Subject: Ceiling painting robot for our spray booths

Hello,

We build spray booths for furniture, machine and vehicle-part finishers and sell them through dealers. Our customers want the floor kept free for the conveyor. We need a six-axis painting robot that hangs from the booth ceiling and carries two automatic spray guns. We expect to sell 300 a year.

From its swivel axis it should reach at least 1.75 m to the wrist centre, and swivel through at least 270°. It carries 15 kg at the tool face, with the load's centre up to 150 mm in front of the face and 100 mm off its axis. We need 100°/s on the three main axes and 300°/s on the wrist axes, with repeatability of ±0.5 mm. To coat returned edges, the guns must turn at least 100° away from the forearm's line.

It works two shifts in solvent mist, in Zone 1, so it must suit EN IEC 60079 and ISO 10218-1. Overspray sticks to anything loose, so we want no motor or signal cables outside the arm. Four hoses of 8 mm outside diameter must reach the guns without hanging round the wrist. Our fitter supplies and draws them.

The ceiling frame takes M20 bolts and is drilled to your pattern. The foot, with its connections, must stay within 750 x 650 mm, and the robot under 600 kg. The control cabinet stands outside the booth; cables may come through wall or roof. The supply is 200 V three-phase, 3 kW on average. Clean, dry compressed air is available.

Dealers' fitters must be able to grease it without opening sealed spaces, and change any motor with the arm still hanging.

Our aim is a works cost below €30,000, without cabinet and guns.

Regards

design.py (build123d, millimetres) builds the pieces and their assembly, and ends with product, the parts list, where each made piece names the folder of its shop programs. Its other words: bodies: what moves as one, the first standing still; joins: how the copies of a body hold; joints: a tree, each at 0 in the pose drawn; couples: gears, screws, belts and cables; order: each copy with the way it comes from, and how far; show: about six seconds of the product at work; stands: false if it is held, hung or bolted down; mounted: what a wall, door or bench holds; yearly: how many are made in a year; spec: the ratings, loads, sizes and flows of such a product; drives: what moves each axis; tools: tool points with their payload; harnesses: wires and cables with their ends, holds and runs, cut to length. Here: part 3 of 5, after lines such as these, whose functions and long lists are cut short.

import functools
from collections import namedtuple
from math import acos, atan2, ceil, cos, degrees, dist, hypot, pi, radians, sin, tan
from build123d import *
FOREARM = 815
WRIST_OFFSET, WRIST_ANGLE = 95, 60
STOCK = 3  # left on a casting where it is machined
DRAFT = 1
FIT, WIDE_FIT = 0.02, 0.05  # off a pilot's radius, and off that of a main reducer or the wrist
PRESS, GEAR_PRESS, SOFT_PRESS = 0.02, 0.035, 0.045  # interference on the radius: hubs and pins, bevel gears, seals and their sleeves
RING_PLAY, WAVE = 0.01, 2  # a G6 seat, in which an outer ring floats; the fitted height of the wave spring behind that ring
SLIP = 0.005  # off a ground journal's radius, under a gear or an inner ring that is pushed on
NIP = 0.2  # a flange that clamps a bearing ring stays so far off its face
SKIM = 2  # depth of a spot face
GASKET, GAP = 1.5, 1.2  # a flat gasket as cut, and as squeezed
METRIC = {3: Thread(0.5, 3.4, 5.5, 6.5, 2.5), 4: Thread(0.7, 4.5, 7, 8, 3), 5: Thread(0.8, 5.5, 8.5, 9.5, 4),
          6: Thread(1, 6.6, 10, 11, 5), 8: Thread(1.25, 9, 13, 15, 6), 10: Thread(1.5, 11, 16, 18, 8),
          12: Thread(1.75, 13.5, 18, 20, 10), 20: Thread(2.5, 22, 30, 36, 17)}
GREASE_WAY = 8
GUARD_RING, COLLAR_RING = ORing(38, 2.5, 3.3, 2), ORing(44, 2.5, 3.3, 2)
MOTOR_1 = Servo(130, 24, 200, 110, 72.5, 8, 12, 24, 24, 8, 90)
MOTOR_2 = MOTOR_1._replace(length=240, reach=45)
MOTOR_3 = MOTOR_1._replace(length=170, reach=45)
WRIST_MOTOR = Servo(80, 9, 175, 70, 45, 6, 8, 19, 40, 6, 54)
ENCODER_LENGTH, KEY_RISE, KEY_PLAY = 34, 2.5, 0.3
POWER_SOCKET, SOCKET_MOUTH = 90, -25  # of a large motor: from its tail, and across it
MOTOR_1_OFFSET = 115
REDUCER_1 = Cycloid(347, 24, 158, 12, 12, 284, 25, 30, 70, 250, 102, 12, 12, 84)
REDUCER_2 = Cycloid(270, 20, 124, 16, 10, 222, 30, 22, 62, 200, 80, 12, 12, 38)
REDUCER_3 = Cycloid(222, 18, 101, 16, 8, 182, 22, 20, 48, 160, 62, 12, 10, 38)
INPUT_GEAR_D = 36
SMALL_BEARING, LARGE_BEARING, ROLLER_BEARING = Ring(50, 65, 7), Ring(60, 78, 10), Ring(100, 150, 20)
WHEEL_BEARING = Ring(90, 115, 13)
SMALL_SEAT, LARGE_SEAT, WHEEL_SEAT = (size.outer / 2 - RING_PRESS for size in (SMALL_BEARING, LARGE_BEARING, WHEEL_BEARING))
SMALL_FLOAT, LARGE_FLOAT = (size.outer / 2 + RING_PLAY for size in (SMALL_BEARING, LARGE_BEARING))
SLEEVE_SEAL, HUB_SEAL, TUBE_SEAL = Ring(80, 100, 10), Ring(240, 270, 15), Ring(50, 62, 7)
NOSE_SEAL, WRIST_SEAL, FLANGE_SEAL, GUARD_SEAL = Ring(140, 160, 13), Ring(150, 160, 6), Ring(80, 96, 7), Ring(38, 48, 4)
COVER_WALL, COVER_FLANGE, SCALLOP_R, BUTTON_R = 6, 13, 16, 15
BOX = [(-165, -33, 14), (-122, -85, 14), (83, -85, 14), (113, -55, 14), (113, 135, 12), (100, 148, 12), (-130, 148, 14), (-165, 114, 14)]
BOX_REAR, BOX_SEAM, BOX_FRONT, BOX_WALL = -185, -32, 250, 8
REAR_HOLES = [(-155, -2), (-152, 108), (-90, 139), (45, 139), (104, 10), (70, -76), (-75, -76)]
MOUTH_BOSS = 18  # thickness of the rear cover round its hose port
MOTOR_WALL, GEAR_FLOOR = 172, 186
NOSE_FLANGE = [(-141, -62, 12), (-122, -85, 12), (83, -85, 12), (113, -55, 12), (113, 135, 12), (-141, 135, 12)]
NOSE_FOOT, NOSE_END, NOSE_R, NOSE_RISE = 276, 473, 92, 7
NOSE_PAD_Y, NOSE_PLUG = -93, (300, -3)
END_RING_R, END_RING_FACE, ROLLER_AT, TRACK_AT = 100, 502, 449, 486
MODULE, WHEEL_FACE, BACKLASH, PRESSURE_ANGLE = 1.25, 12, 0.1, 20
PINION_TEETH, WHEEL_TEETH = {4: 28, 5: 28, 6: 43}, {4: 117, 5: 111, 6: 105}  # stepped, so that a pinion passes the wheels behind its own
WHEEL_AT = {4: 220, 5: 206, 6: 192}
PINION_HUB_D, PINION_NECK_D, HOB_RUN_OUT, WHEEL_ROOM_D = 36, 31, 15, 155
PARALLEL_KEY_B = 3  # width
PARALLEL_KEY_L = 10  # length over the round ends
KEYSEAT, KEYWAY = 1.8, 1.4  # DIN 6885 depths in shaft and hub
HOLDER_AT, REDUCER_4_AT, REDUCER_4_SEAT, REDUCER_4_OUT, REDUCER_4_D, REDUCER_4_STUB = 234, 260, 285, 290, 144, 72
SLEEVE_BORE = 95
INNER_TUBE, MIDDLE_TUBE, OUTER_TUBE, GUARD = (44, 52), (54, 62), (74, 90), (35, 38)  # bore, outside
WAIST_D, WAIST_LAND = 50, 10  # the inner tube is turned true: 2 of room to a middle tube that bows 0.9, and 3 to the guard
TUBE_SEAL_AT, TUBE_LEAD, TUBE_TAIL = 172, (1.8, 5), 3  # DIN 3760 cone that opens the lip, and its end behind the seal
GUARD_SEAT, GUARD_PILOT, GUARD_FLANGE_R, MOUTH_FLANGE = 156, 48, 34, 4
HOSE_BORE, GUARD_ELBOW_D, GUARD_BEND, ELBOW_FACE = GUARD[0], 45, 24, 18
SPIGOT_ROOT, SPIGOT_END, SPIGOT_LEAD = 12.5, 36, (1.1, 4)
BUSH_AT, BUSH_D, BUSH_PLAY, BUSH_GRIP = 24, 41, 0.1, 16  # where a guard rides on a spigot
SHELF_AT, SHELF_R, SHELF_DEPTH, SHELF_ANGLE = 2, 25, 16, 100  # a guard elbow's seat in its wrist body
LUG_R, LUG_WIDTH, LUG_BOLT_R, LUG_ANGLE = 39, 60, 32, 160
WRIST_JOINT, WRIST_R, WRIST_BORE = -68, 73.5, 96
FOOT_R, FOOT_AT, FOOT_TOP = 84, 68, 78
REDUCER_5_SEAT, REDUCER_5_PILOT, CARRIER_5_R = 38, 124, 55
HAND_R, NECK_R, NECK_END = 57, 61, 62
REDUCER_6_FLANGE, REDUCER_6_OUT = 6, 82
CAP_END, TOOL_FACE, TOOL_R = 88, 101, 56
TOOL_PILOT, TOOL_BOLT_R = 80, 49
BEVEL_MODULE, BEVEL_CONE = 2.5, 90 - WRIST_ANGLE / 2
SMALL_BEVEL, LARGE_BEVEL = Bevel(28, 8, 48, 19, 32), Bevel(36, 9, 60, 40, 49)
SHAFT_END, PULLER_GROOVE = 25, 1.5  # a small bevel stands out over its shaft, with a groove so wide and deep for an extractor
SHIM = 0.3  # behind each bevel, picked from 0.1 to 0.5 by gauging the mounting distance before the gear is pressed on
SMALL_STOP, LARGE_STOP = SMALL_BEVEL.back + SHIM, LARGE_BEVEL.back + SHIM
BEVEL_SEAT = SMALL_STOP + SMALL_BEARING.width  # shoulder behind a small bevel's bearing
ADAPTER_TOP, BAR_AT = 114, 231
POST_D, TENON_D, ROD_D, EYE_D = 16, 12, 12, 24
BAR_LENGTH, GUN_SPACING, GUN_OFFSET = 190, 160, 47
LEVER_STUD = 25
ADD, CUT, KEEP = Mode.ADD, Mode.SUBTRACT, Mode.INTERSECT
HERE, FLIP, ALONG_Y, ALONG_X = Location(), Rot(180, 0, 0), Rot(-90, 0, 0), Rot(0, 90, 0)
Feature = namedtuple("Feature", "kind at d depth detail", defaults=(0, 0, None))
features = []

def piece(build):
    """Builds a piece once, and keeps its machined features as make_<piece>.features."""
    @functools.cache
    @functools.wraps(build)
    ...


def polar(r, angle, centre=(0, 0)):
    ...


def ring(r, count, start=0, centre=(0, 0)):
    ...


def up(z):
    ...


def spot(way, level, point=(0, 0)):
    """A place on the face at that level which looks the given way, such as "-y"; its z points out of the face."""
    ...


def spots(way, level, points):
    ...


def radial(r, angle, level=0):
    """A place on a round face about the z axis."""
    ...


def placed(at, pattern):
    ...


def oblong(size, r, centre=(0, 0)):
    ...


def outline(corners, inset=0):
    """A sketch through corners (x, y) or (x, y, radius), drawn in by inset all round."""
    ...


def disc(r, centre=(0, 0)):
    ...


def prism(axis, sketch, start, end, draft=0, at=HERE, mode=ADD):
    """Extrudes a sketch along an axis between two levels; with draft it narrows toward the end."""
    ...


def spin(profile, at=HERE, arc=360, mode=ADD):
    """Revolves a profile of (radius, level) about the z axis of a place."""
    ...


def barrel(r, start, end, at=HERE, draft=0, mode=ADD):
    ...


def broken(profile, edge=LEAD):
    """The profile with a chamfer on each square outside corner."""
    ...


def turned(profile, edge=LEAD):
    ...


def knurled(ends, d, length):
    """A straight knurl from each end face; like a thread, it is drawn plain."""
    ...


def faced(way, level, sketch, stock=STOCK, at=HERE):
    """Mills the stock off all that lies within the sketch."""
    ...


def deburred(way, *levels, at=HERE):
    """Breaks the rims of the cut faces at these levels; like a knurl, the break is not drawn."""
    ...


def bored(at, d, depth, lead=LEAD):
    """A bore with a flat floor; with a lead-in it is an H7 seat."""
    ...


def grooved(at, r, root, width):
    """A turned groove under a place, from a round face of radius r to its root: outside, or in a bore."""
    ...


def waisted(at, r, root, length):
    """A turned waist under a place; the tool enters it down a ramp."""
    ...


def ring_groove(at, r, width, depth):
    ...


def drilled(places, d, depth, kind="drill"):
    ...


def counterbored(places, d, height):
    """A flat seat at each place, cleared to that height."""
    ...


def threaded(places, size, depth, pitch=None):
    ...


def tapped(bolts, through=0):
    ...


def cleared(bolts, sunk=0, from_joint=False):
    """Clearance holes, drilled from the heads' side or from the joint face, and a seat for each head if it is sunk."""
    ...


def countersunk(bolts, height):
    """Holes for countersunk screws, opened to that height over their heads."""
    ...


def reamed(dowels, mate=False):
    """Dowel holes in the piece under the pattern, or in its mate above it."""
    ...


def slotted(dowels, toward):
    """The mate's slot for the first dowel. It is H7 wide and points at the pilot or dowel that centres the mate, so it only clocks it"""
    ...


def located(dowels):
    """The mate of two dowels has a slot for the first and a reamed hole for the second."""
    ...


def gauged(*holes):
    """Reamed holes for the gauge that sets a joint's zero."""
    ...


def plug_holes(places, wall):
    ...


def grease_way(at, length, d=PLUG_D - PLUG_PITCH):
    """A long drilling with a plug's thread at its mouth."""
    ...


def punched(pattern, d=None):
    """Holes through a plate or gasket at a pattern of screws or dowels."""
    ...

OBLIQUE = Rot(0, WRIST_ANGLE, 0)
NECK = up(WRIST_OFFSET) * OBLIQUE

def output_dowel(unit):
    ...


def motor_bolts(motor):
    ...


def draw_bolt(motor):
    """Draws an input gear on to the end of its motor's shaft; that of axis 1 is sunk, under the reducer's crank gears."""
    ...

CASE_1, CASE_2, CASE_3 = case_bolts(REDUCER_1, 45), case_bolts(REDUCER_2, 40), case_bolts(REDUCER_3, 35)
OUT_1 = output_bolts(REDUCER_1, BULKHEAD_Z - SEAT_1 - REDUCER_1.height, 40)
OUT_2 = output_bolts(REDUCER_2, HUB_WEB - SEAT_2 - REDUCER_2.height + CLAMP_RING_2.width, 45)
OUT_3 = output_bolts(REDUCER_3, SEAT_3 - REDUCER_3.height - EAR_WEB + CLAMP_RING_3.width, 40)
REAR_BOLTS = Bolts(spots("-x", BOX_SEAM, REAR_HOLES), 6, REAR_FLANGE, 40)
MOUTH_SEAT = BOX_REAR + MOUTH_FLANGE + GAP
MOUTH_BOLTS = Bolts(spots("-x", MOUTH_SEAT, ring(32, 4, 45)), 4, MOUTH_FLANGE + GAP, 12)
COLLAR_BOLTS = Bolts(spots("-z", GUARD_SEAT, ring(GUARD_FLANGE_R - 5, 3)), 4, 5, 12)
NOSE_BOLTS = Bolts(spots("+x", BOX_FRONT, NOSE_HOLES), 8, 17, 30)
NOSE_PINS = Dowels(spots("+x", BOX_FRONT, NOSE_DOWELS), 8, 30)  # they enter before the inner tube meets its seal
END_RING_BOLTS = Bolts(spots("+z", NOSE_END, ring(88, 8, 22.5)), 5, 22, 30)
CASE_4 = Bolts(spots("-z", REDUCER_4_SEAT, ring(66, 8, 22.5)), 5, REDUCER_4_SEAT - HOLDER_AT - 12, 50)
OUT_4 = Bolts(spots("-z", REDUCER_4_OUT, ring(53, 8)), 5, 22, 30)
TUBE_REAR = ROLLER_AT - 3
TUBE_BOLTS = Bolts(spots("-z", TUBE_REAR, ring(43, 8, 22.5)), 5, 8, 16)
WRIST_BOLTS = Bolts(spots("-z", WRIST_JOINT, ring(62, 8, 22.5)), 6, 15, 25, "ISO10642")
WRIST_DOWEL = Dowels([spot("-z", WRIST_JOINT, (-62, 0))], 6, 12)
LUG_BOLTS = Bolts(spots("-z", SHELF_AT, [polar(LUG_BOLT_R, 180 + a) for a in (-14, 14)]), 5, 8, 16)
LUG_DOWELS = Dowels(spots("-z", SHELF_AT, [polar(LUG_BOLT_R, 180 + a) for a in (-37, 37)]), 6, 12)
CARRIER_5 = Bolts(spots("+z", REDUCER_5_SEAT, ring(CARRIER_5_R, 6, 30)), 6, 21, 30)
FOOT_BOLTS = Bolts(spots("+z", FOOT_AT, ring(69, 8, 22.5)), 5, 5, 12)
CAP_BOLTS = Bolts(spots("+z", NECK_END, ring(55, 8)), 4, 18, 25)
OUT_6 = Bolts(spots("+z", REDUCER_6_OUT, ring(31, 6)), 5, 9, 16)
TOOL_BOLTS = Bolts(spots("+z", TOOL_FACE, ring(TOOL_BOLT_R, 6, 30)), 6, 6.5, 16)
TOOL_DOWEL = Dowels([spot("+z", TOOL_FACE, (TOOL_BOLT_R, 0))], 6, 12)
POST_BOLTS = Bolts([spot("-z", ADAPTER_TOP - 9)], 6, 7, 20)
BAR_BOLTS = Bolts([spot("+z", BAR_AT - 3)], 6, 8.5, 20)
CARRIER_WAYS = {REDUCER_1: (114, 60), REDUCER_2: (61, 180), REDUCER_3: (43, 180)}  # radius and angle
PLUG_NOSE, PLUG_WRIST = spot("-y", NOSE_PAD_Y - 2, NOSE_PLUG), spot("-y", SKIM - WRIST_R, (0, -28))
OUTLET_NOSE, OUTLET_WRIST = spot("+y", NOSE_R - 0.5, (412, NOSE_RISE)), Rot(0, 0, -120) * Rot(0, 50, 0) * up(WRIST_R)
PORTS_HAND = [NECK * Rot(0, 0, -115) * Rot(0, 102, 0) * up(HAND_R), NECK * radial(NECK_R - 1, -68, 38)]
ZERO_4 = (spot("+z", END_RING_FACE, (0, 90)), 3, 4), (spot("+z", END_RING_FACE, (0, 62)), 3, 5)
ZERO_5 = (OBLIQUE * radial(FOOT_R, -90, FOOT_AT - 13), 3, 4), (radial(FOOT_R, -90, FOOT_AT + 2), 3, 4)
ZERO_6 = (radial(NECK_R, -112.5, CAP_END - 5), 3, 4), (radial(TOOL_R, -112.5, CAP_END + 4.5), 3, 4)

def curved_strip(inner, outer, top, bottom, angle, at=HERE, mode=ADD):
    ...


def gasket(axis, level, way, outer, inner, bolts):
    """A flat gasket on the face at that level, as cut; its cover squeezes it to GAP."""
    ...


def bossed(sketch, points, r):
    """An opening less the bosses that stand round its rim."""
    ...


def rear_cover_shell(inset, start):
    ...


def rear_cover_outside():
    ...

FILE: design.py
@functools.cache
def rear_cover_room():
    with BuildPart() as room:
        add(rear_cover_shell(COVER_WALL, BOX_SEAM - GAP + STOCK + 1))
        barrel(43, BOX_REAR, BOX_REAR + MOUTH_BOSS, ALONG_X, 10, CUT)
    return room.part


@piece
def make_rear_cover():
    with BuildPart() as cover:
        add(rear_cover_outside())
        add(rear_cover_room(), mode=CUT)
        faced("+x", BOX_SEAM - GAP, outline(BOX, -70))
        cleared(REAR_BOLTS, SKIM, from_joint=True)
        bored(spot("-x", BOX_REAR), 78, MOUTH_SEAT - BOX_REAR, 0)  # hose port
        bored(spot("-x", MOUTH_SEAT), 50, 14)
        tapped(MOUTH_BOLTS)
        deburred("+x", BOX_SEAM - GAP)
        deburred("-x", BOX_REAR)
    return cover.part


@piece
def make_rear_gasket():
    return gasket("x", BOX_SEAM, -1, outline(BOX), bossed(outline(BOX, BOX_WALL), REAR_HOLES, 8), REAR_BOLTS)


@piece
def make_mouth_gasket():
    return gasket("x", MOUTH_SEAT, -1, disc(38.5), disc(25.5), MOUTH_BOLTS)


@functools.cache
def nose_outside():
    with BuildPart() as nose:
        prism("x", outline(NOSE_FLANGE), BOX_FRONT - STOCK, NOSE_FOOT)
        fillet(nose.faces().sort_by(Axis.X)[-1].edges(), 2)
        barrel(NOSE_R - 0.5, NOSE_FOOT - 4, NOSE_END - 16, spot("+x", 0, (0, NOSE_RISE)))
        spin([(0, NOSE_END - 32), (80, NOSE_END - 32), (END_RING_R, NOSE_END - 14), (END_RING_R, NOSE_END + STOCK), (0, NOSE_END + STOCK)], ALONG_X)
        prism("y", outline(oblong((180, 92), 3, (361, -10))), -60, NOSE_PAD_Y + 2)  # flat side with its pads
        prism("y", outline(oblong((76, 86), 8, (398, -10))), NOSE_PAD_Y + 3, NOSE_PAD_Y - 6, 10)
        prism("y", outline(oblong((80, 22), 5, (312, -45))), NOSE_PAD_Y + 3, NOSE_PAD_Y - 8, 10)
        barrel(21, -5, SKIM, PLUG_NOSE, 10)
        prism("x", outline(oblong((158, 70), 12, (0, 76))), NOSE_FOOT - 1, NOSE_FOOT + 3)
    return nose.part


@functools.cache
def nose_room():
    """Seat of reducer 4, room of the output sleeve and seat of the roller bearing"""
    seat, front = REDUCER_4_D / 2 - STOCK, ROLLER_BEARING.outer / 2 - STOCK
    with BuildPart() as room:
        spin([(0, BOX_FRONT - STOCK - 1), (seat, BOX_FRONT - STOCK - 1), (seat, REDUCER_4_SEAT - STOCK), (58, REDUCER_4_SEAT - STOCK),
              (58, REDUCER_4_SEAT + 23), (77, REDUCER_4_SEAT + 27, 6), (77, ROLLER_AT - 22, 6), (68, ROLLER_AT - 14), (68, ROLLER_AT + STOCK),
              (front, ROLLER_AT + STOCK), (front, NOSE_END + STOCK + 1), (0, NOSE_END + STOCK + 1)], ALONG_X)
    return room.part


@piece
def make_nose():
    with BuildPart() as nose:
        add(nose_outside())
        add(nose_room(), mode=CUT)
        faced("-x", BOX_FRONT, outline(NOSE_FLANGE, -70))
        bored(spot("-x", BOX_FRONT), REDUCER_4_D, REDUCER_4_SEAT - BOX_FRONT)
        bored(spot("-x", REDUCER_4_SEAT), 121, 26, 0)
        tapped(placed(ALONG_X, CASE_4))
        located(NOSE_PINS)
        faced("+x", NOSE_END, disc(END_RING_R + 70))
        bored(spot("+x", NOSE_END), ROLLER_BEARING.outer, NOSE_END - ROLLER_AT)  # H7, for the whole ring and the end ring's pilot
        tapped(placed(ALONG_X, END_RING_BOLTS))
        cleared(NOSE_BOLTS, 10, from_joint=True)
        counterbored([PLUG_NOSE], 32, SKIM + 1)
        grease_way(PLUG_NOSE, 36)
        plug_holes([OUTLET_NOSE], 15)
        deburred("-x", BOX_FRONT)
        deburred("+x", NOSE_END, NOSE_FOOT)
        deburred("+z", SKIM, at=PLUG_NOSE)
    return nose.part

# ================================================================ wrist bodies
def shelf(at=HERE):
    """Stands in a wrist body's room on the side where the bevels part"""
    curved_strip(SHELF_R, WRIST_R, SHELF_AT - STOCK, SHELF_AT + SHELF_DEPTH, SHELF_ANGLE, at * Rot(0, 0, 180), CUT)


def shelf_seat(at=HERE):
    bored(at * spot("-z", SHELF_AT - STOCK), 2 * LUG_R + 4, STOCK, 0)
    tapped(placed(at, LUG_BOLTS))
    reamed(placed(at, LUG_DOWELS))


@functools.cache
def wrist_body_outside():
    with BuildPart() as body:
        spin([(0, WRIST_JOINT - STOCK), (WRIST_R, WRIST_JOINT - STOCK), (WRIST_R, WRIST_R, WRIST_R), (0, WRIST_R)])
        split(bisect_by=Plane(OBLIQUE * up(FOOT_AT - 8)), keep=Keep.BOTTOM)
        spin([(0, 8), (WRIST_R - 2, 8), (WRIST_R + 3, 32, 40), (FOOT_R, 50, 20), (FOOT_R, FOOT_AT - 3 + STOCK), (0, FOOT_AT - 3 + STOCK)], OBLIQUE)
    return body.part


@functools.cache
def wrist_body_room():
    bore, case = WRIST_BORE / 2, WRIST_SEAL.bore / 2 + 1 - STOCK
    with BuildPart() as room:
        spin([(0, WRIST_JOINT + 22), (WRIST_R - 9, WRIST_JOINT + 22, 5), (WRIST_R - 9, WRIST_R - 9, WRIST_R - 9), (0, WRIST_R - 9)])
        split(bisect_by=Plane(OBLIQUE * up(REDUCER_5_SEAT - 17)), keep=Keep.BOTTOM)
        spin([(0, WRIST_JOINT - STOCK - 1), (bore - STOCK, WRIST_JOINT - STOCK - 1), (bore - STOCK, -42), (bore + 0.5, -38), (bore + 0.5, -10), (0, -10)])
        spin([(0, 10), (bore, 10), (bore, REDUCER_5_SEAT + 4 + STOCK), (case, REDUCER_5_SEAT + 4 + STOCK), (case, FOOT_AT + 1), (0, FOOT_AT + 1)], OBLIQUE)
        shelf()
    return room.part


@piece
def make_wrist_body():
    rim = FOOT_AT - 3
    with BuildPart() as body:
        add(wrist_body_outside())
        add(wrist_body_room(), mode=CUT)
        faced("-z", WRIST_JOINT, disc(WRIST_R + 70))
        bored(spot("-z", WRIST_JOINT), WRIST_BORE, 30)
        tapped(WRIST_BOLTS)
        reamed(WRIST_DOWEL)
        shelf_seat()
        faced("+z", rim, disc(FOOT_R + 70), at=OBLIQUE)
        bored(OBLIQUE * up(rim), WRIST_SEAL.outer, WRIST_SEAL.width)
        bored(OBLIQUE * up(rim - WRIST_SEAL.width), WRIST_SEAL.bore + 2, rim - WRIST_SEAL.width - REDUCER_5_SEAT - 4, 0)
        bored(OBLIQUE * up(REDUCER_5_SEAT + 4), REDUCER_5_PILOT, 4)
        tapped(placed(OBLIQUE, CARRIER_5))
        counterbored([PLUG_WRIST], 18, SKIM + 1)
        plug_holes([PLUG_WRIST, OUTLET_WRIST], 9)
        gauged(ZERO_5[0])
    return body.part


@functools.cache
def hand_body_outside():
    with BuildPart() as body:
        spin([(0, -HAND_R), (HAND_R, -HAND_R, HAND_R), (HAND_R, 1), (NECK_R - 1, NECK_END - 14), (NECK_R + 0.5, NECK_END - 12),
              (NECK_R + 0.5, NECK_END - 6), (NECK_R, NECK_END - 5), (NECK_R, NECK_END + STOCK), (0, NECK_END + STOCK)], NECK)
        split(bisect_by=Plane.XY.offset(FOOT_AT), keep=Keep.TOP)
        spin([(0, FOOT_AT - 2 - STOCK), (FOOT_R, FOOT_AT - 2 - STOCK), (FOOT_R, FOOT_TOP - 4), (FOOT_R - 4, FOOT_TOP),
              (HAND_R + 0.5, FOOT_TOP + 1.7, 4), (HAND_R - 3, FOOT_TOP + 12), (0, FOOT_TOP + 12)])  # the foot, blended into the ball
    return body.part


@functools.cache
def hand_body_room():
    r = FLANGE_SEAL.outer / 2 - STOCK
    with BuildPart() as room:
        spin([(0, -r - 4), (r + 4, -r - 4, r + 4), (r + 4, 25), (r, 35), (r, NECK_END + STOCK + 1), (0, NECK_END + STOCK + 1)], NECK)
        split(bisect_by=Plane.XY.offset(FOOT_AT - 3 - STOCK), keep=Keep.TOP)
        barrel(42, FOOT_AT - 3 - STOCK, WRIST_OFFSET)
        shelf(up(WRIST_OFFSET))
    return room.part


@piece
def make_hand_body():
    with BuildPart() as body:
        add(hand_body_outside())
        add(hand_body_room(), mode=CUT)
        faced("-z", FOOT_AT - 2, disc(FOOT_R + 70))
        bored(spot("-z", FOOT_AT - 2), WRIST_SEAL.bore, 2)
        faced("+z", NECK_END, disc(NECK_R + 70), at=NECK)
        bored(NECK * up(NECK_END), FLANGE_SEAL.outer, 11)
        tapped(placed(NECK, CAP_BOLTS))
        cleared(FOOT_BOLTS, 30, from_joint=True)
        shelf_seat(up(WRIST_OFFSET))
        for at, wall in zip(PORTS_HAND, (8, 14)):
            plug_holes([at], wall)
        gauged(ZERO_5[1])
    return body.part


# ================================================================ gears
# At full speed the wheels turn 900 r/min: 6.9 m/s at most on the spur teeth and 4.2 on the bevels, which grease bears.
# The hardened flanks are superfinished, and have 0.2 of backlash a pair, in place of tooth grinding
def tooth_gap(module, teeth):
    """The gap between two involute teeth, about the pitch point; x points toward the tips."""
    pitch, pressure = module * teeth / 2, radians(PRESSURE_ANGLE)
    base, root = pitch * cos(pressure), pitch - 1.25 * module

    def flank(r, side):
        roll = acos(min(base / r, 1))
        angle = (pi * module / 2 + BACKLASH) / (2 * pitch) + tan(roll) - roll - tan(pressure) + pressure
        return Vector(r * cos(angle) - pitch, side * r * sin(angle))

    start, end = max(base, root), pitch + 1.1 * module
    edges = [Edge.make_line(flank(r, -1), flank(r, 1)) for r in (root, end)]
    for side in (-1, 1):
        edges.append(Edge.make_three_point_arc(*(flank(r, side) for r in (start, (start + end) / 2, end))))
        if start > root:
            edges.append(Edge.make_line(flank(root, side), flank(start, side)))
    return Face(Wire(edges))


def spur_teeth(teeth, start, end):
    gap = Solid.extrude(Pos(MODULE * teeth / 2, 0, start) * tooth_gap(MODULE, teeth), (0, 0, end - start))
    add([Rot(0, 0, 360 * (k + 0.5) / teeth) * gap for k in range(teeth)], mode=CUT)
    features.append(Feature("hob", up(start), teeth, end - start))


HUB_WALL, RING_LAND = 8, 3.5  # a wheel bears on an inner ring with the land only
WHEEL_BORE = {4: REDUCER_4_STUB / 2, 5: LARGE_BEARING.bore / 2, 6: SMALL_BEARING.bore / 2}
WHEEL_TIP = {axis: MODULE * (teeth / 2 + 1) for axis, teeth in WHEEL_TEETH.items()}
TAIL_BEARING_AT = WHEEL_AT[5] - WAVE - SMALL_BEARING.width
ROLL_WHEEL_FLOOR = WHEEL_AT[4] + LARGE_BEARING.width + WAVE
KEY_AT = {4: WHEEL_AT[4] + 25, 5: WHEEL_AT[5] + 8, 6: WHEEL_AT[6] - 3}
PINION_AT, PINION_SCREW_AT = 5, 12  # from the motor's flange


def key_place(axis):
    return radial(WHEEL_BORE[axis] - KEYSEAT, 0, KEY_AT[axis]) * Rot(0, 0, 90)


def keyseat(axis):
    prism("z", outline(oblong((PARALLEL_KEY_L, PARALLEL_KEY_B), PARALLEL_KEY_B / 2)), 0, KEYSEAT, at=key_place(axis), mode=CUT)
    features.append(Feature("keyseat", key_place(axis) * up(KEYSEAT), PARALLEL_KEY_B, KEYSEAT, PARALLEL_KEY_L))


def wheel(axis, profile, recess=None):
    """Keyed, and shrunk on to its shaft. The profile runs from the rear end of the bore round to its front end."""
    r, rear, front, top = WHEEL_BORE[axis] - PRESS, profile[0][1], profile[-1][1], WHEEL_BORE[axis] + KEYWAY
    with BuildPart() as gear:
        turned([(r, rear), *profile, (r, front)])
        prism("z", outline(oblong((top, PARALLEL_KEY_B), 0, (top / 2, 0))), rear, front, mode=CUT)
        if recess:
            ring_groove(up(front), *recess)
        spur_teeth(WHEEL_TEETH[axis], WHEEL_AT[axis], WHEEL_AT[axis] + WHEEL_FACE)
    return gear.part


@piece
def make_roll_wheel():
    """Runs in the four-point bearing, drives the input of reducer 4, and holds the middle tube's rear bearing."""
    rear, tip, journal = WHEEL_AT[4], WHEEL_TIP[4], WHEEL_BEARING.bore / 2 - SLIP
    floor, front, land = ROLL_WHEEL_FLOOR, rear + WHEEL_FACE, WHEEL_BEARING.bore / 2 + RING_LAND
    return wheel(4, [(LARGE_FLOAT, floor), (LARGE_FLOAT, rear), (tip, rear), (tip, front), (land, front), (land, HOLDER_AT),
                     (journal, HOLDER_AT), (journal, REDUCER_4_AT - 2)])


@piece
def make_bend_wheel():
    """Its hub holds the inner tube's rear bearing."""
    rear, tip, hub, land = WHEEL_AT[5], WHEEL_TIP[5], WHEEL_BORE[5] + HUB_WALL, WHEEL_BORE[5] + RING_LAND
    return wheel(5, [(SMALL_FLOAT, rear), (SMALL_FLOAT, TAIL_BEARING_AT), (hub, TAIL_BEARING_AT), (hub, rear), (tip, rear),
                     (tip, rear + WHEEL_FACE), (land, rear + WHEEL_FACE), (land, WHEEL_AT[4])])


@piece
def make_twist_wheel():
    """Dished, so that the bend wheel's hub lies inside it."""
    rear, tip, hub, land = WHEEL_AT[6], WHEEL_TIP[6], WHEEL_BORE[6] + HUB_WALL, WHEEL_BORE[6] + RING_LAND
    dish = WHEEL_BORE[5] + HUB_WALL + 2.5
    return wheel(6, [(hub, TUBE_SEAL_AT + TUBE_SEAL.width + 2), (hub, rear - 3), (dish + 5, rear - 3), (dish + 5, rear), (tip, rear),
                     (tip, rear + WHEEL_FACE), (dish, rear + WHEEL_FACE), (dish, TAIL_BEARING_AT)], (dish, dish - land, 2))


def pinion(axis):
    r, hub, tip = WRIST_MOTOR.shaft / 2, PINION_HUB_D / 2, MODULE * (PINION_TEETH[axis] / 2 + 1)
    start = WHEEL_AT[axis] - MOTOR_WALL - 0.5
    end = start + WHEEL_FACE + 1
    with BuildPart() as gear:
        if tip - 2.25 * MODULE > hub:
            turned([(r, PINION_AT), (hub, PINION_AT), (hub, start), (tip, start), (tip, end), (r, end)])
        else:  # a waist gives the hob its room
            hub = tip
            turned([(r, PINION_AT), (tip, PINION_AT), (tip, end), (r, end)])
            waisted(spot("-z", start - HOB_RUN_OUT), tip, PINION_NECK_D / 2, HOB_RUN_OUT)
        prism("z", keyway(WRIST_MOTOR, KEY_PLAY), 0, end, mode=CUT)  # DIN 6885 keyway
        threaded([radial(hub, 0, PINION_SCREW_AT)], 5, 8)
        spur_teeth(PINION_TEETH[axis], start, end)
    return gear.part


def keyway(motor, play=0.0):
    """DIN 6885: a motor's h9 key, or with play over it the hub's JS9 keyway. The flanks fit closely, since the torque reverses."""
    top = motor.shaft / 2 + KEY_RISE + play
    return outline(oblong((top, motor.key - (0 if play else 2 * FIT)), 0, (top / 2, 0)))


@piece
def make_roll_pinion():
    return pinion(4)


@piece
def make_bend_pinion():
    return pinion(5)


@piece
def make_twist_pinion():
    return pinion(6)


def on_cone(distance, height):
    """Radius and level of a point at a distance from a bevel gear's apex and a height over its pitch cone."""
    cone = radians(BEVEL_CONE)
    return distance * sin(cone) + height * cos(cone), distance * cos(cone) - height * sin(cone)


def cone_distance(gear):
    return BEVEL_MODULE * gear.teeth / 2 / sin(radians(BEVEL_CONE))


def bevel_gap(gear):
    """A gap's section on the back cone; the gap runs from there to the apex."""
    (r, z), (dr, dz) = on_cone(cone_distance(gear), 0), on_cone(0, 1)
    return Plane((r, 0, z), x_dir=(dr, 0, dz), z_dir=(r, 0, z)) * tooth_gap(BEVEL_MODULE, gear.teeth / cos(radians(BEVEL_CONE)))


def bevel(gear, body, groove=None):
    """A straight bevel gear with its apex at the origin; the body's profile runs from the heel round to the toe."""
    heel = cone_distance(gear)
    toe = 1 - gear.face / heel
    with BuildPart() as blank:
        turned([on_cone(heel * toe, BEVEL_MODULE * toe), on_cone(heel, BEVEL_MODULE), *body], 0.3)
        if groove:
            grooved(*groove)
        section = bevel_gap(gear).outer_wire()
        gap = Solid.make_loft([section.transform_geometry(Matrix([[f, 0, 0, 0], [0, f, 0, 0], [0, 0, f, 0]])) for f in (toe - 0.06, 1.05)], True)
        add([Rot(0, 0, 360 * k / gear.teeth) * gap for k in range(gear.teeth)], mode=CUT)
    return blank.part


@piece
def make_small_bevel():
    """Its mouth holds a guard seal. An extractor spreads into the groove behind that and pushes on the shaft's end, so no ball is loaded."""
    r, g = SMALL_BEVEL.bore / 2 - GEAR_PRESS, SMALL_BEVEL
    return bevel(g, [(32.2, 25), (29, 25), (29, g.back - 1), (27.5, g.back - 1), (27.5, g.back), (r, g.back), (r, g.front), (26.5, g.front)],
                 (up(SHAFT_END), r, g.bore / 2 + PULLER_GROOVE, PULLER_GROOVE))


LARGE_MOUTH = SMALL_STOP - 1


@piece
def make_large_bevel():
    """Its bore carries the bearing of the shaft that runs inside it; a puller grips the shoulder behind its teeth."""
    r, g, seat, floor = LARGE_BEVEL.bore / 2 - GEAR_PRESS, LARGE_BEVEL, SMALL_SEAT, BEVEL_SEAT
    return bevel(g, [(40.4, 34.3), (37, 34.3), (37, g.back - 1), (33, g.back - 1), (33, g.back), (r, g.back), (r, floor),
                     (seat, floor), (seat, LARGE_MOUTH), (seat + 0.7, LARGE_MOUTH), (seat + 0.7, 26.5), (34.3, 26.5)])


def shim(gear):
    with BuildPart() as sheet:
        with BuildSketch():
            Circle(gear.bore / 2 + RING_LAND)
            Circle(gear.bore / 2 + 0.15, mode=CUT)
        extrude(amount=SHIM)
    return sheet.part


@piece
def make_small_shim():
    return shim(SMALL_BEVEL)


@piece
def make_large_shim():
    return shim(LARGE_BEVEL)


# ================================================================ forearm
FRONT_BEARING_AT = FOREARM - LARGE_STOP - LARGE_BEARING.width
TWIST_SHOULDER, BEND_SHOULDER = WHEEL_AT[5] - WAVE, WHEEL_AT[4] + LARGE_BEARING.width  # where the tubes' rear journals end


def bevel_journals(apex, way):
    """The outside of a hollow shaft's end, from its shoulder over a bearing and a small bevel."""
    journal = SMALL_BEARING.bore - 2 * SLIP
    steps = ((INNER_TUBE[1], BEVEL_SEAT), (journal, BEVEL_SEAT), (journal, SMALL_STOP),
             (SMALL_BEVEL.bore, SMALL_STOP), (SMALL_BEVEL.bore, SHAFT_END), (INNER_TUBE[0], SHAFT_END))
    return [(d / 2, apex + way * z) for d, z in steps]


@piece
def make_inner_tube():
    """Its tail is hardened and plunge-ground for the tube seal."""
    (bore, outer), r, rear, shoulder = INNER_TUBE, WHEEL_BORE[6] - SLIP, TUBE_SEAL_AT - TUBE_TAIL, TWIST_SHOULDER
    with BuildPart() as tube:
        turned([(bore / 2, rear), (r - TUBE_LEAD[0], rear), (r, rear + TUBE_LEAD[1]), (r, shoulder), (outer / 2, shoulder), *bevel_journals(FOREARM, -1)], 0.3)
        waisted(spot("-z", shoulder + WAIST_LAND), outer / 2, WAIST_D / 2, FOREARM - BEVEL_SEAT - shoulder - 2 * WAIST_LAND)
        keyseat(6)
    return tube.part


@piece
def make_middle_tube():
    (bore, outer), r = MIDDLE_TUBE, WHEEL_BORE[5] - SLIP
    rear, shoulder, front = WHEEL_AT[5] + 1, BEND_SHOULDER, FOREARM - LARGE_BEVEL.front
    with BuildPart() as tube:
        turned([(bore / 2, rear), (r, rear), (r, shoulder), (outer / 2, shoulder), (outer / 2, FRONT_BEARING_AT), (r, FRONT_BEARING_AT),
                (r, front), (bore / 2, front)], 0.3)
        keyseat(5)
    return tube.part


@piece
def make_bearing_holder():
    """Centred in the nose behind reducer 4, whose screws hold it; it carries the roll wheel"""
    r, floor, bore = REDUCER_4_D / 2 - SLIP, HOLDER_AT + WHEEL_BEARING.width, WHEEL_BEARING.outer / 2 - RING_LAND
    with BuildPart() as holder:
        turned([(WHEEL_SEAT, HOLDER_AT), (r, HOLDER_AT), (r, REDUCER_4_AT), (bore, REDUCER_4_AT), (bore, floor), (WHEEL_SEAT, floor)])
        seats = [at * up(CASE_4.grip) for at in CASE_4.spots]
        counterbored(seats, METRIC[CASE_4.size].sink, REDUCER_4_SEAT - CASE_4.grip - HOLDER_AT)
        drilled(seats, METRIC[CASE_4.size].clear, CASE_4.grip - REDUCER_4_SEAT + REDUCER_4_AT + 0.5)
    return holder.part


@piece
def make_short_shaft():
    with BuildPart() as shaft:
        turned([*bevel_journals(0, 1)[::-1], *bevel_journals(WRIST_OFFSET, -1)], 0.3)
    return shaft.part


def tube_waist():
    """The cast skin of the outer tube, between its collar and its flange."""
    r, joint = OUTER_TUBE[1] / 2, FOREARM + WRIST_JOINT
    return [(NOSE_SEAL.bore / 2, END_RING_FACE - 2), (r + 6, END_RING_FACE + 1), (r + 5, END_RING_FACE + 5), (r, END_RING_FACE + 6, 3),
            (r, joint - 43, 3), (r + 4, joint - 42), (r + 5, joint - 37), (WRIST_R, joint - 14)]


def outer_tube_outside():
    collar, flange, journal, pilot = (r + STOCK for r in (NOSE_SEAL.bore / 2, WRIST_R, ROLLER_BEARING.bore / 2, WRIST_BORE / 2))
    bore, rear, shoulder = OUTER_TUBE[0] / 2, TUBE_REAR - STOCK, ROLLER_AT + ROLLER_BEARING.width - STOCK
    joint, front = FOREARM + WRIST_JOINT + STOCK, FOREARM - LARGE_BEVEL.back + STOCK
    with BuildPart() as tube:
        spin([(0, rear), (bore, rear), (journal, rear + 1.4), (journal, shoulder, 3), (journal + 7, shoulder + 1), (journal + 7, TRACK_AT - STOCK - 1, 3),
              (collar, TRACK_AT - STOCK), (collar, END_RING_FACE - 3), *tube_waist(),
              (flange, joint - 14), (flange, joint - 1), (pilot, joint + 3, 3), (pilot, front - 1.4), (bore, front), (0, front)])
    return tube.part


def outer_tube_room():
    r, front = OUTER_TUBE[0] / 2, FOREARM - LARGE_BEVEL.back + STOCK + 1
    with BuildPart() as room:
        barrel(r, TUBE_REAR - STOCK - 1, front)
    return room.part


@piece
def make_outer_tube():
    bore, journal, collar = (d / 2 for d in (OUTER_TUBE[0], ROLLER_BEARING.bore, NOSE_SEAL.bore))
    shoulder, joint, front = ROLLER_AT + ROLLER_BEARING.width, FOREARM + WRIST_JOINT, FOREARM - LARGE_BEVEL.back
    pilot, seat = WRIST_BORE / 2 - WIDE_FIT, LARGE_SEAT
    with BuildPart() as tube:
        turned([(bore, TUBE_REAR), (journal - 0.01, TUBE_REAR), (journal - 0.01, shoulder), (journal + 7, shoulder), (journal + 7, TRACK_AT),
                (collar, TRACK_AT), *tube_waist(), (WRIST_R, joint), (pilot, joint),
                (pilot, front), (seat, front), (seat, FRONT_BEARING_AT), (bore, FRONT_BEARING_AT)])
        tapped(TUBE_BOLTS)
        countersunk(placed(up(FOREARM), WRIST_BOLTS), 19)
        reamed(placed(up(FOREARM), WRIST_DOWEL), mate=True)
        gauged(ZERO_4[1])
    return tube.part


@piece
def make_output_sleeve():
    """Joins reducer 4 to the outer tube, and clamps the roller bearing's inner ring"""
    bore, rear, journal = SLEEVE_BORE / 2, REDUCER_4_OUT, ROLLER_BEARING.bore / 2
    with BuildPart() as sleeve:
        turned([(bore, rear), (59, rear), (59, rear + 16), (57, rear + 20), (57, ROLLER_AT), (journal, ROLLER_AT), (journal, TUBE_REAR - NIP),
                (OUTER_TUBE[0] / 2, TUBE_REAR - NIP), (OUTER_TUBE[0] / 2, TUBE_REAR - TUBE_BOLTS.grip), (bore, TUBE_REAR - TUBE_BOLTS.grip)])
        tapped(OUT_4)
        cleared(TUBE_BOLTS, from_joint=True)
    return sleeve.part


NOSE_SEAL_AT = END_RING_FACE - 0.5


@piece
def make_end_ring():
    """Holds the nose seal; its pilot enters the roller bearing's seat, and clamps the outer ring."""
    pilot, clamp, floor = ROLLER_BEARING.outer / 2 - WIDE_FIT, ROLLER_AT + ROLLER_BEARING.width, NOSE_SEAL_AT - NOSE_SEAL.width
    bore = NOSE_SEAL.bore / 2 + 1
    with BuildPart() as end:
        turned([(pilot, NOSE_END + NIP), (END_RING_R, NOSE_END + NIP), (END_RING_R, END_RING_FACE), (NOSE_SEAL.outer / 2, END_RING_FACE),
                (NOSE_SEAL.outer / 2, floor), (bore, floor), (bore, clamp), (pilot, clamp)], 0.8)
        cleared(END_RING_BOLTS, END_RING_FACE - NOSE_END - END_RING_BOLTS.grip)
        gauged(ZERO_4[0])
    return end.part


# ================================================================ hose way
# Three tubes and two elbows line the fast shafts without touching them. Each elbow and the flange carry hardened spigots, on which
# a lip seal in each shaft's end keeps the grease in. The tubes lie behind these seals, dry, and ride on the spigots in acetal.
GUARD_BORE, GUARD_R = (d / 2 for d in GUARD)
GUARD_REAR, GUARD_FRONT, MOUTH_END = BOX_REAR + 10, FOREARM - SPIGOT_END - 3, BOX_REAR + 32
GUARD_RING_AT, COLLAR_RING_AT = MOUTH_END - 7, GUARD_SEAT + 5.5
FLANGE_REAR, FLANGE_PILOT = WRIST_OFFSET - ELBOW_FACE, 54
ELBOW_MOUTHS = [spot("-z", -ELBOW_FACE), OBLIQUE * up(ELBOW_FACE)]


@piece
def make_guard_spigot():
    """Track of a guard seal and journal of a guard; the cone at its tip opens the seal's lip."""
    r, (taper, run) = GUARD_R + PRESS, SPIGOT_LEAD
    with BuildPart() as sleeve:
        turned([(GUARD_BORE, SPIGOT_ROOT), (r, SPIGOT_ROOT), (r, SPIGOT_END - run), (r - taper, SPIGOT_END), (GUARD_BORE, SPIGOT_END)], 0.3)
    return sleeve.part


@piece
def make_forearm_guard():
    """Stays in the elbow housing when the rear cover comes off; the hose mouth slips over the cone at its rear."""
    with BuildPart() as tube:
        turned([(GUARD_BORE, GUARD_REAR), (GUARD_R - 0.9, GUARD_REAR), (GUARD_R, GUARD_REAR + 3), (GUARD_R, GUARD_FRONT), (GUARD_BORE, GUARD_FRONT)], 0.3)
    return tube.part


@piece
def make_guard_collar():
    """Bonded on to the forearm guard with retaining compound, which also seals it, and screwed to the motor wall."""
    bore, pilot, back, front = GUARD_R + WIDE_FIT, GUARD_PILOT / 2 - FIT, GUARD_SEAT - COLLAR_BOLTS.grip, GUARD_SEAT + 10
    with BuildPart() as collar:
        turned([(bore, back), (GUARD_FLANGE_R, back), (GUARD_FLANGE_R, GUARD_SEAT), (pilot, GUARD_SEAT), (pilot, front), (bore, front)])
        grooved(up(COLLAR_RING_AT + COLLAR_RING.groove / 2), pilot, GUARD_PILOT / 2 - COLLAR_RING.gland, COLLAR_RING.groove)
        cleared(COLLAR_BOLTS)
    return collar.part


@piece
def make_guard_bush():
    """Pressed on to the forearm guard's front end, which it carries on the first spigot."""
    grip, bore, rear, front = GUARD_R - SOFT_PRESS, GUARD_R + BUSH_PLAY, GUARD_FRONT - BUSH_GRIP, FOREARM - BUSH_AT
    with BuildPart() as bush:
        turned([(grip, rear), (BUSH_D / 2, rear), (BUSH_D / 2, front), (bore, front), (bore, GUARD_FRONT + 2), (GUARD_BORE, GUARD_FRONT + 2),
                (GUARD_BORE, GUARD_FRONT), (grip, GUARD_FRONT)])
    return bush.part


@piece
def make_wrist_guard():
    """A plain bearing at each end; it lies between the tips of two spigots."""
    half = [(GUARD_BORE, SPIGOT_END + 0.5), (GUARD_R + BUSH_PLAY, SPIGOT_END + 0.5), (GUARD_R + BUSH_PLAY, BUSH_AT), (BUSH_D / 2, BUSH_AT)]
    with BuildPart() as tube:
        turned([*half, *[(r, WRIST_OFFSET - z) for r, z in reversed(half)]], 0.3)
    return tube.part


def bent_bar(r, leg_r, end):
    """A bar round the bend between two wrist axes, with a straight leg on each."""
    run = GUARD_BEND * tan(radians(WRIST_ANGLE / 2))
    revolve(up(-run) * disc(r), Axis((GUARD_BEND, 0, -run), (0, 1, 0)), WRIST_ANGLE)
    for at in (FLIP, OBLIQUE):
        spin([(0, run), (r, run), *[(leg_r, run + STOCK)] * (leg_r != r), (leg_r, end), (0, end)], at)


@functools.cache
def guard_elbow_outside():
    low, high = SHELF_AT - LUG_BOLTS.grip - SKIM, SHELF_AT + STOCK
    with BuildPart() as elbow:
        for side in (-1, 1):
            prism("y", outline([(-LUG_R - 5, low), (-10, low), (-10, high), (-LUG_R - 5, high)]), 0, side * LUG_WIDTH / 2, 1.5 * DRAFT)
        barrel(LUG_R, low, high, mode=KEEP)
        bent_bar(GUARD_ELBOW_D / 2, GUARD_ELBOW_D / 2, ELBOW_FACE + STOCK)
    return elbow.part


@functools.cache
def guard_elbow_room():
    with BuildPart() as room:
        bent_bar(HOSE_BORE / 2, HOSE_BORE / 2 - SKIM, ELBOW_FACE + STOCK + 1)
    return room.part


@piece
def make_guard_elbow():
    """Leads the hoses past a bevel pair; its lug is dowelled and screwed to the shelf of its wrist body."""
    with BuildPart() as elbow:
        add(guard_elbow_outside())
        add(guard_elbow_room(), mode=CUT)
        curved_strip(GUARD_ELBOW_D / 2, LUG_R + 1, SHELF_AT, SHELF_AT + STOCK + 1, LUG_ANGLE, Rot(0, 0, 180), CUT)
        cleared(LUG_BOLTS, SKIM + 1)
        located(LUG_DOWELS)
        for mouth in ELBOW_MOUTHS:
            faced("+z", 0, disc(GUARD_ELBOW_D + 50), at=mouth)
            bored(mouth, 2 * GUARD_R, ELBOW_FACE - SPIGOT_ROOT, 0.3)
    return elbow.part


@piece
def make_hose_mouth():
    seat, back = GUARD_R + BUSH_PLAY, BOX_REAR + MOUTH_FLANGE
    with BuildPart() as mouth:
        turned([(GUARD_BORE, BOX_REAR, 5), (38.5, BOX_REAR), (38.5, back), (24.9, back), (24.9, MOUTH_END), (seat, MOUTH_END),
                (seat, GUARD_REAR - 2), (GUARD_BORE, GUARD_REAR - 2)])
        grooved(up(GUARD_RING_AT + GUARD_RING.groove / 2), seat, GUARD_R + GUARD_RING.gland, GUARD_RING.groove)
        cleared(placed(ALONG_X.inverse(), MOUTH_BOLTS))
    return mouth.part


# ================================================================ flange and tool
FLANGE_SEAL_AT = CAP_END - 2.5


@piece
def make_wrist_cap():
    bore, rear = FLANGE_SEAL.outer / 2, NECK_END + REDUCER_6_FLANGE
    with BuildPart() as cap:
        turned([(bore, rear), (NECK_R, rear), (NECK_R, CAP_END), (bore - 6, CAP_END), (bore - 6, FLANGE_SEAL_AT), (bore, FLANGE_SEAL_AT)])
        cleared(CAP_BOLTS, CAP_END - NECK_END - CAP_BOLTS.grip)
        gauged(ZERO_6[0])
    return cap.part


@piece
def make_tool_flange():
    bore, neck, pilot, rear, floor = HOSE_BORE / 2, FLANGE_SEAL.bore / 2, TOOL_PILOT / 2, REDUCER_6_OUT, WRIST_OFFSET - SPIGOT_ROOT
    boss = FLANGE_PILOT / 2 - FIT
    with BuildPart() as flange:
        turned([(GUARD_R, FLANGE_REAR), (boss, FLANGE_REAR), (boss, rear), (neck, rear), (neck, CAP_END + 1),
                (TOOL_R, CAP_END + 1), (TOOL_R, TOOL_FACE - 6), (TOOL_R - 1, TOOL_FACE - 5), (TOOL_R - 1, TOOL_FACE), (pilot, TOOL_FACE),
                (pilot, TOOL_FACE - 4), (bore + 3.5, TOOL_FACE - 4), (bore, TOOL_FACE - 14), (bore, floor), (GUARD_R, floor)])
        cleared(OUT_6, TOOL_FACE - 4 - rear - OUT_6.grip)
        tapped(TOOL_BOLTS, TOOL_FACE - CAP_END + 1)
        reamed(TOOL_DOWEL)
        gauged(ZERO_6[1])
    return flange.part


@piece
def make_adapter():
    pilot = TOOL_PILOT / 2 - FIT
    with BuildPart() as adapter:
        turned([(0, TOOL_FACE - 3), (pilot, TOOL_FACE - 3), (pilot, TOOL_FACE), (TOOL_R, TOOL_FACE), (TOOL_R, ADAPTER_TOP), (0, ADAPTER_TOP)])
        bored(up(ADAPTER_TOP), TENON_D, 9)
        cleared(TOOL_BOLTS, ADAPTER_TOP - TOOL_FACE - TOOL_BOLTS.grip)
        drilled(spots("+z", ADAPTER_TOP, ring(15, 4, 45)), 10, 17)  # hose holes
        cleared(POST_BOLTS)
        slotted(TOOL_DOWEL, HERE)
    return adapter.part


@piece
def make_post():
    """Both tenons are knurled, pressed in and drawn tight by a screw"""
    r, tenon, low, high = POST_D / 2, TENON_D / 2 + PRESS / 2, ADAPTER_TOP - 8.5, BAR_AT - 3
    with BuildPart() as post:
        turned([(0, low), (tenon, low), (tenon, ADAPTER_TOP), (r, ADAPTER_TOP), (r, high - 6), (tenon, high - 6), (tenon, high), (0, high)])
        knurled([spot("-z", low), spot("+z", high)], 2 * tenon, 5)
        threaded([spot("-z", low)], 6, 15)
        tapped(BAR_BOLTS)
    return post.part


BAR_FRAME = up(BAR_AT) * ALONG_Y


@piece
def make_cross_bar():
    r, half = POST_D / 2 - FIT, BAR_LENGTH / 2
    with BuildPart() as bar:
        turned([(0, -half), (r, -half), (r, half), (0, half)])
        bored(spot("+y", POST_D / 2), TENON_D, 5, 0.1)
        cleared(placed(BAR_FRAME.inverse(), BAR_BOLTS), 3)
        threaded([up(half)], 6, LEVER_STUD + 1)
    return bar.part


@piece
def make_gun_rod():
    """Its eye slides on the cross bar, where a handle screw locks it."""
    eye, r, end = EYE_D / 2, ROD_D / 2 - FIT, GUN_OFFSET + 16
    with BuildPart() as rod:
        turned([(0, -EYE_D), (eye, -EYE_D), (eye, eye + 1), (r, eye + 1), (r, end), (0, end)], 1)
        drilled([spot("+y", eye)], POST_D, EYE_D + 2, "ream")
        threaded([spot("-z", -EYE_D)], 6, EYE_D - POST_D / 2 + 3)
    return rod.part


# ================================================================ bought units
@piece
def make_spray_gun():
    """Automatic air gun: mounting block, fluid head with air cap, piston housing and needle knob."""
    with BuildPart() as gun:
        Box(32, 30, 28)
        chamfer(gun.edges().filter_by(Axis.Z), 3)
        spin([(0, -64), (7, -64), (8, -62), (8, -53), (5, -53), (5, -51), (13, -51), (15, -49), (15, -38), (17, -38), (17, -14), (0, -14)])
        spin([(0, 14), (12, 14), (12, 19), (15, 19), (15, 28), (10, 31), (3, 32), (0, 34)])
        with Locations((0, -9, 34), (0, 9, 34)):  # horns of the air cap
            Box(7, 5, 12)
        for z in (-22, -32):  # air and paint nipples
            barrel(4, 12, 26, spot("-y", 0, (0, z)))
        barrel(ROD_D / 2, -17, 17, ALONG_X, mode=CUT)
        threaded([spot("+y", 15)], 6, 10)
    return gun.part


@piece
def make_handle_screw():
    with BuildPart() as lever:
        for x, z, width, height in ((0, 14, 9, 7), (14, 17, 8, 6), (29, 24, 9, 6), (45, 27, 10, 6)):
            with BuildSketch(Plane((x, 0, z), x_dir=(0, 1, 0), z_dir=(1, 0, 0))):
                Ellipse(width / 2, height / 2)
        loft()
        spin([(0, -LEVER_STUD), (2.4, -LEVER_STUD), (3, 0.6 - LEVER_STUD), (3, 0), (5, 0), (5, 4), (7, 4), (6.2, 20, 1), (0, 20)])
    return lever.part


def power_mouth(motor):
    """Where a motor's power plug goes in; z is the way that it comes out."""
    if motor is WRIST_MOTOR:
        return spot("-z", ENCODER_LENGTH - motor.length - 12, (34, 0)) * Rot(0, 0, 90)
    return spot("+y", SOCKET_MOUTH, (motor.frame / 2 + 16, POWER_SOCKET - motor.length))

def encoder_mouth(motor):
    if motor is WRIST_MOTOR:
        return spot("-z", -motor.length - 8)
    return spot("+y", SOCKET_MOUTH + 30, (motor.encoder / 2 + 11, ENCODER_LENGTH / 2 - motor.length))


def socket(at, size, mouth):
    prism("z", outline(oblong(size[:2], 1)), 0, -size[2], at=at)
    prism("z", outline(oblong(mouth[:2], mouth[3])), 0, -mouth[2], at=at, mode=CUT)
    if mouth[3]:
        barrel(0.7 * mouth[3], -mouth[2], 0, at)


def stator(motor):
    """Case with winding and brake, fluted for its four screws."""
    tail, square = ENCODER_LENGTH - motor.length, outline(oblong((motor.frame,) * 2, motor.corner))
    with BuildPart() as case:
        prism("z", square, 0, tail)
        for x, y in ring(motor.bolt_r + 3, 4, 45):
            barrel(motor.bolt + 4, -motor.flange, tail, Pos(x, y), mode=CUT)
        prism("z", square.cut(outline(oblong((motor.frame,) * 2, motor.corner), 1)).face(), tail + 30, tail + 31, mode=CUT)  # joint of the brake
        spin(broken([(0, 0), (motor.pilot / 2 - FIT, 0), (motor.pilot / 2 - FIT, 4), (0, 4)]))
        barrel(motor.shaft / 2 + 3, 5, tail, mode=CUT)
        barrel(motor.frame / 4 + 0.5, -motor.flange - 7, tail + 35, mode=CUT)
        drilled([at * up(motor.flange) for at in motor_bolts(motor).spots], METRIC[motor.bolt].clear, motor.flange + 1)
        socket(power_mouth(motor), *(((17, 12, 12), (14, 9.8, 9, 0)) if motor is WRIST_MOTOR else ((33, 30, 24), (24, 24, 12, 12))))
    return case.part


def rotor(motor):
    r, magnets, tail = motor.shaft / 2 - SLIP, motor.frame / 4, ENCODER_LENGTH - motor.length
    with BuildPart() as shaft:
        spin(broken([(0, tail + 1), (r + 2.9, tail + 1), (r + 2.9, tail + 35.2), (magnets, tail + 35.2), (magnets, -motor.flange - 7.2),
                     (r + 2.9, -motor.flange - 7.2), (r + 2.9, PINION_AT), (r, PINION_AT), (r, motor.reach), (0, motor.reach)]))
        prism("z", keyway(motor), PINION_AT + 2, motor.reach - 2)
        if motor is not WRIST_MOTOR:
            tapped(draw_bolt(motor), 19)  # DIN 332 centre hole
    return shaft.part


def encoder(motor):
    with BuildPart() as cap:
        spin([(0, -motor.length), (motor.encoder / 2, -motor.length, 4), (motor.encoder / 2, ENCODER_LENGTH - motor.length), (0, ENCODER_LENGTH - motor.length)])
        socket(encoder_mouth(motor), *(((16, 10, 9), (13.1, 7.1, 6, 0)) if motor is WRIST_MOTOR else ((26, 18, 16), (12, 12, 9, 6))))
    return cap.part


@piece
def make_swivel_stator():
    return stator(MOTOR_1)


@piece
def make_swivel_rotor():
    return rotor(MOTOR_1)


@piece
def make_swivel_encoder():
    return encoder(MOTOR_1)


@piece
def make_shoulder_stator():
    return stator(MOTOR_2)


@piece
def make_shoulder_rotor():
    return rotor(MOTOR_2)


@piece
def make_shoulder_encoder():
    return encoder(MOTOR_2)


@piece
def make_elbow_stator():
    return stator(MOTOR_3)


@piece
def make_elbow_rotor():
    return rotor(MOTOR_3)


@piece
def make_elbow_encoder():
    return encoder(MOTOR_3)


@piece
def make_wrist_stator():
    return stator(WRIST_MOTOR)


@piece
def make_wrist_rotor():
    return rotor(WRIST_MOTOR)


@piece
def make_wrist_encoder():
    return encoder(WRIST_MOTOR)


def cycloid_case(unit, bolts):
    bore, body, flange, top = unit.out_d / 2 + 0.2, unit.body_d / 2 - WIDE_FIT, unit.flange_d / 2, unit.height - 8
    with BuildPart() as case:
        spin(broken([(bore, -unit.pilot), (body, -unit.pilot), (body, 0), (flange, 0), (flange, unit.flange), (body, unit.flange), (body, top), (bore, top)], 1))
        cleared(bolts)
    return case.part


def cycloid_carrier(unit, bolts):
    """The output, with the three spur gears of its cranks; the hollow one has a centre wheel for its motor."""
    r, low, hollow = unit.out_d / 2 - WIDE_FIT, -unit.pilot, unit is REDUCER_1
    centre = [(unit.bore / 2, unit.height)] if hollow else [(0, unit.height), (0, unit.height - 12), (unit.bore / 2, unit.height - 12)]
    with BuildPart() as carrier:
        spin(broken([(unit.bore / 2, low), (r, low), (r, unit.height), *centre], 1))
        for x, y in ring(90 if hollow else 52, 3):
            spin([(0, low), (12, low), (12, low - 3), (33, low - 3), (33, low - 13), (8, low - 13), (8, low - 16), (0, low - 16)], Pos(x, y))
        if hollow:
            rim = MOTOR_1_OFFSET - INPUT_GEAR_D / 2 - 1
            spin([(unit.bore / 2, low), (56, low), (56, low - 17), (rim, low - 17), (rim, low - 27), (unit.bore / 2, low - 27)])
        barrel(GREASE_WAY / 2, unit.height - 14, unit.height, Pos(*polar(*CARRIER_WAYS[unit])), mode=CUT)  # grease way from the room of the discs
        tapped(bolts)
        reamed(output_dowel(unit))
    return carrier.part


def input_gear(motor):
    """Its blind bore stops on the shaft's end, under the draw bolt."""
    bolt, r, rear = draw_bolt(motor), motor.shaft / 2, PINION_AT + 1
    end = motor.reach + bolt.grip
    with BuildPart() as gear:
        spin(broken([(r, rear), (INPUT_GEAR_D / 2, rear), (INPUT_GEAR_D / 2, end), (0, end), (0, motor.reach), (r, motor.reach)]))
        prism("z", keyway(motor, KEY_PLAY), 0, motor.reach, mode=CUT)
        if bolt.head == "ISO10642":
            countersunk(bolt, 1)
        else:
            cleared(bolt)
    return gear.part


@piece
def make_swivel_reducer_case():
    return cycloid_case(REDUCER_1, CASE_1)


@piece
def make_swivel_reducer_carrier():
    return cycloid_carrier(REDUCER_1, OUT_1)


@piece
def make_swivel_reducer_input():
    return input_gear(MOTOR_1)


@piece
def make_shoulder_reducer_case():
    return cycloid_case(REDUCER_2, CASE_2)


@piece
def make_shoulder_reducer_carrier():
    return cycloid_carrier(REDUCER_2, OUT_2)


@piece
def make_shoulder_reducer_input():
    return input_gear(MOTOR_2)


@piece
def make_elbow_reducer_case():
    return cycloid_case(REDUCER_3, CASE_3)


@piece
def make_elbow_reducer_carrier():
    return cycloid_carrier(REDUCER_3, OUT_3)


@piece
def make_elbow_reducer_input():
    return input_gear(MOTOR_3)


def hoop(inner, outer, start, end):
    spin(broken([(inner, start), (outer, start), (outer, end), (inner, end)]))


@piece
def make_roll_reducer_case():
    with BuildPart() as case:
        hoop(59.2, REDUCER_4_D / 2 - FIT, REDUCER_4_AT, REDUCER_4_SEAT)
        cleared(CASE_4)
    return case.part


@piece
def make_roll_reducer_carrier():
    pilot = SLEEVE_BORE / 2 - FIT
    with BuildPart() as carrier:
        spin(broken([(41.2, REDUCER_4_AT + 1), (59, REDUCER_4_AT + 1), (59, REDUCER_4_OUT), (pilot, REDUCER_4_OUT), (pilot, REDUCER_4_OUT + 3), (41.2, REDUCER_4_OUT + 3)]))
        cleared(OUT_4, 8)
    return carrier.part


@piece
def make_roll_reducer_input():
    bore, rear, shoulder = MIDDLE_TUBE[1] / 2 + 1.5, ROLL_WHEEL_FLOOR + 1, REDUCER_4_AT - 2
    with BuildPart() as shaft:
        spin(broken([(bore, rear), (WHEEL_BORE[4] - SLIP, rear), (WHEEL_BORE[4] - SLIP, shoulder), (41, shoulder), (41, REDUCER_4_OUT), (bore, REDUCER_4_OUT)]))
        keyseat(4)
    return shaft.part


@piece
def make_bend_reducer_case():
    with BuildPart() as case:
        hoop(REDUCER_5_PILOT / 2 + 0.2, WRIST_SEAL.bore / 2 - FIT, REDUCER_5_SEAT + 5, FOOT_AT)
        hoop(42.5, REDUCER_5_PILOT / 2 + 2, FOOT_AT - 1.8, FOOT_AT)  # shield, pierced for the carrier's screws
        drilled(spots("+z", FOOT_AT, ring(CARRIER_5_R, 12)), 15, 2)
        tapped(FOOT_BOLTS)
    return case.part


@piece
def make_bend_reducer_carrier():
    with BuildPart() as carrier:
        hoop(42.2, REDUCER_5_PILOT / 2 - FIT, REDUCER_5_SEAT, FOOT_AT - 2)
        cleared(CARRIER_5, 8)
    return carrier.part


@piece
def make_bend_reducer_input():
    bore, stub, seat, top = MIDDLE_TUBE[0] / 2, LARGE_BEVEL.bore / 2, SMALL_FLOAT, FOOT_AT - 2
    floor = WRIST_OFFSET - BEVEL_SEAT - WAVE
    with BuildPart() as shaft:
        spin(broken([(bore, LARGE_BEVEL.front), (stub, LARGE_BEVEL.front), (stub, LARGE_STOP), (42, LARGE_STOP), (42, top), (seat, top),
                     (seat, floor), (bore, floor)]))
    return shaft.part


@piece
def make_twist_reducer_case():
    body, top, rear = FLANGE_SEAL.outer / 2 - FIT, FLANGE_SEAL_AT - FLANGE_SEAL.width - 0.5, NECK_END - 10
    with BuildPart() as case:
        spin(broken([(27.2, rear), (body, rear), (body, NECK_END), (NECK_R, NECK_END), (NECK_R, NECK_END + REDUCER_6_FLANGE),
                     (body, NECK_END + REDUCER_6_FLANGE), (body, top), (40.2, top), (40.2, rear + 6), (27.2, rear + 6)]))
        punched(CAP_BOLTS)
    return case.part


@piece
def make_twist_reducer_carrier():
    rear, r, pilot, floor = NECK_END - 3.8, FLANGE_SEAL.bore / 2, FLANGE_PILOT / 2, FLANGE_REAR - 0.5
    with BuildPart() as carrier:
        spin(broken([(26.2, rear), (r, rear), (r, REDUCER_6_OUT), (pilot, REDUCER_6_OUT), (pilot, floor), (26.2, floor)], 0.3))
        tapped(OUT_6)
    return carrier.part


@piece
def make_twist_reducer_input():
    bore, stub, seat, top = INNER_TUBE[0] / 2, SMALL_BEVEL.bore / 2, GUARD_SEAL.outer / 2, WRIST_OFFSET - SMALL_BEVEL.front
    with BuildPart() as shaft:
        spin(broken([(bore, SHAFT_END), (stub, SHAFT_END), (stub, SMALL_STOP), (27, SMALL_STOP), (27, NECK_END - 4), (26, NECK_END - 4),
                     (26, top), (seat, top), (seat, top - GUARD_SEAL.width), (bore, top - GUARD_SEAL.width)]))
    return shaft.part


@functools.cache
def make_bearing_ring(size, outer):
    pitch, ball = (size.bore + size.outer) / 4, (size.outer - size.bore) / 8
    with BuildPart() as race:
        hoop(*((pitch + 0.6 * ball, size.outer / 2) if outer else (size.bore / 2, pitch - 0.6 * ball)), 0, size.width)
        with Locations((0, 0, size.width / 2)):  # raceway; the inner ring carries the row of balls or rollers
            Torus(pitch, ball + 0.03 * outer, mode=CUT if outer else ADD)
    return race.part
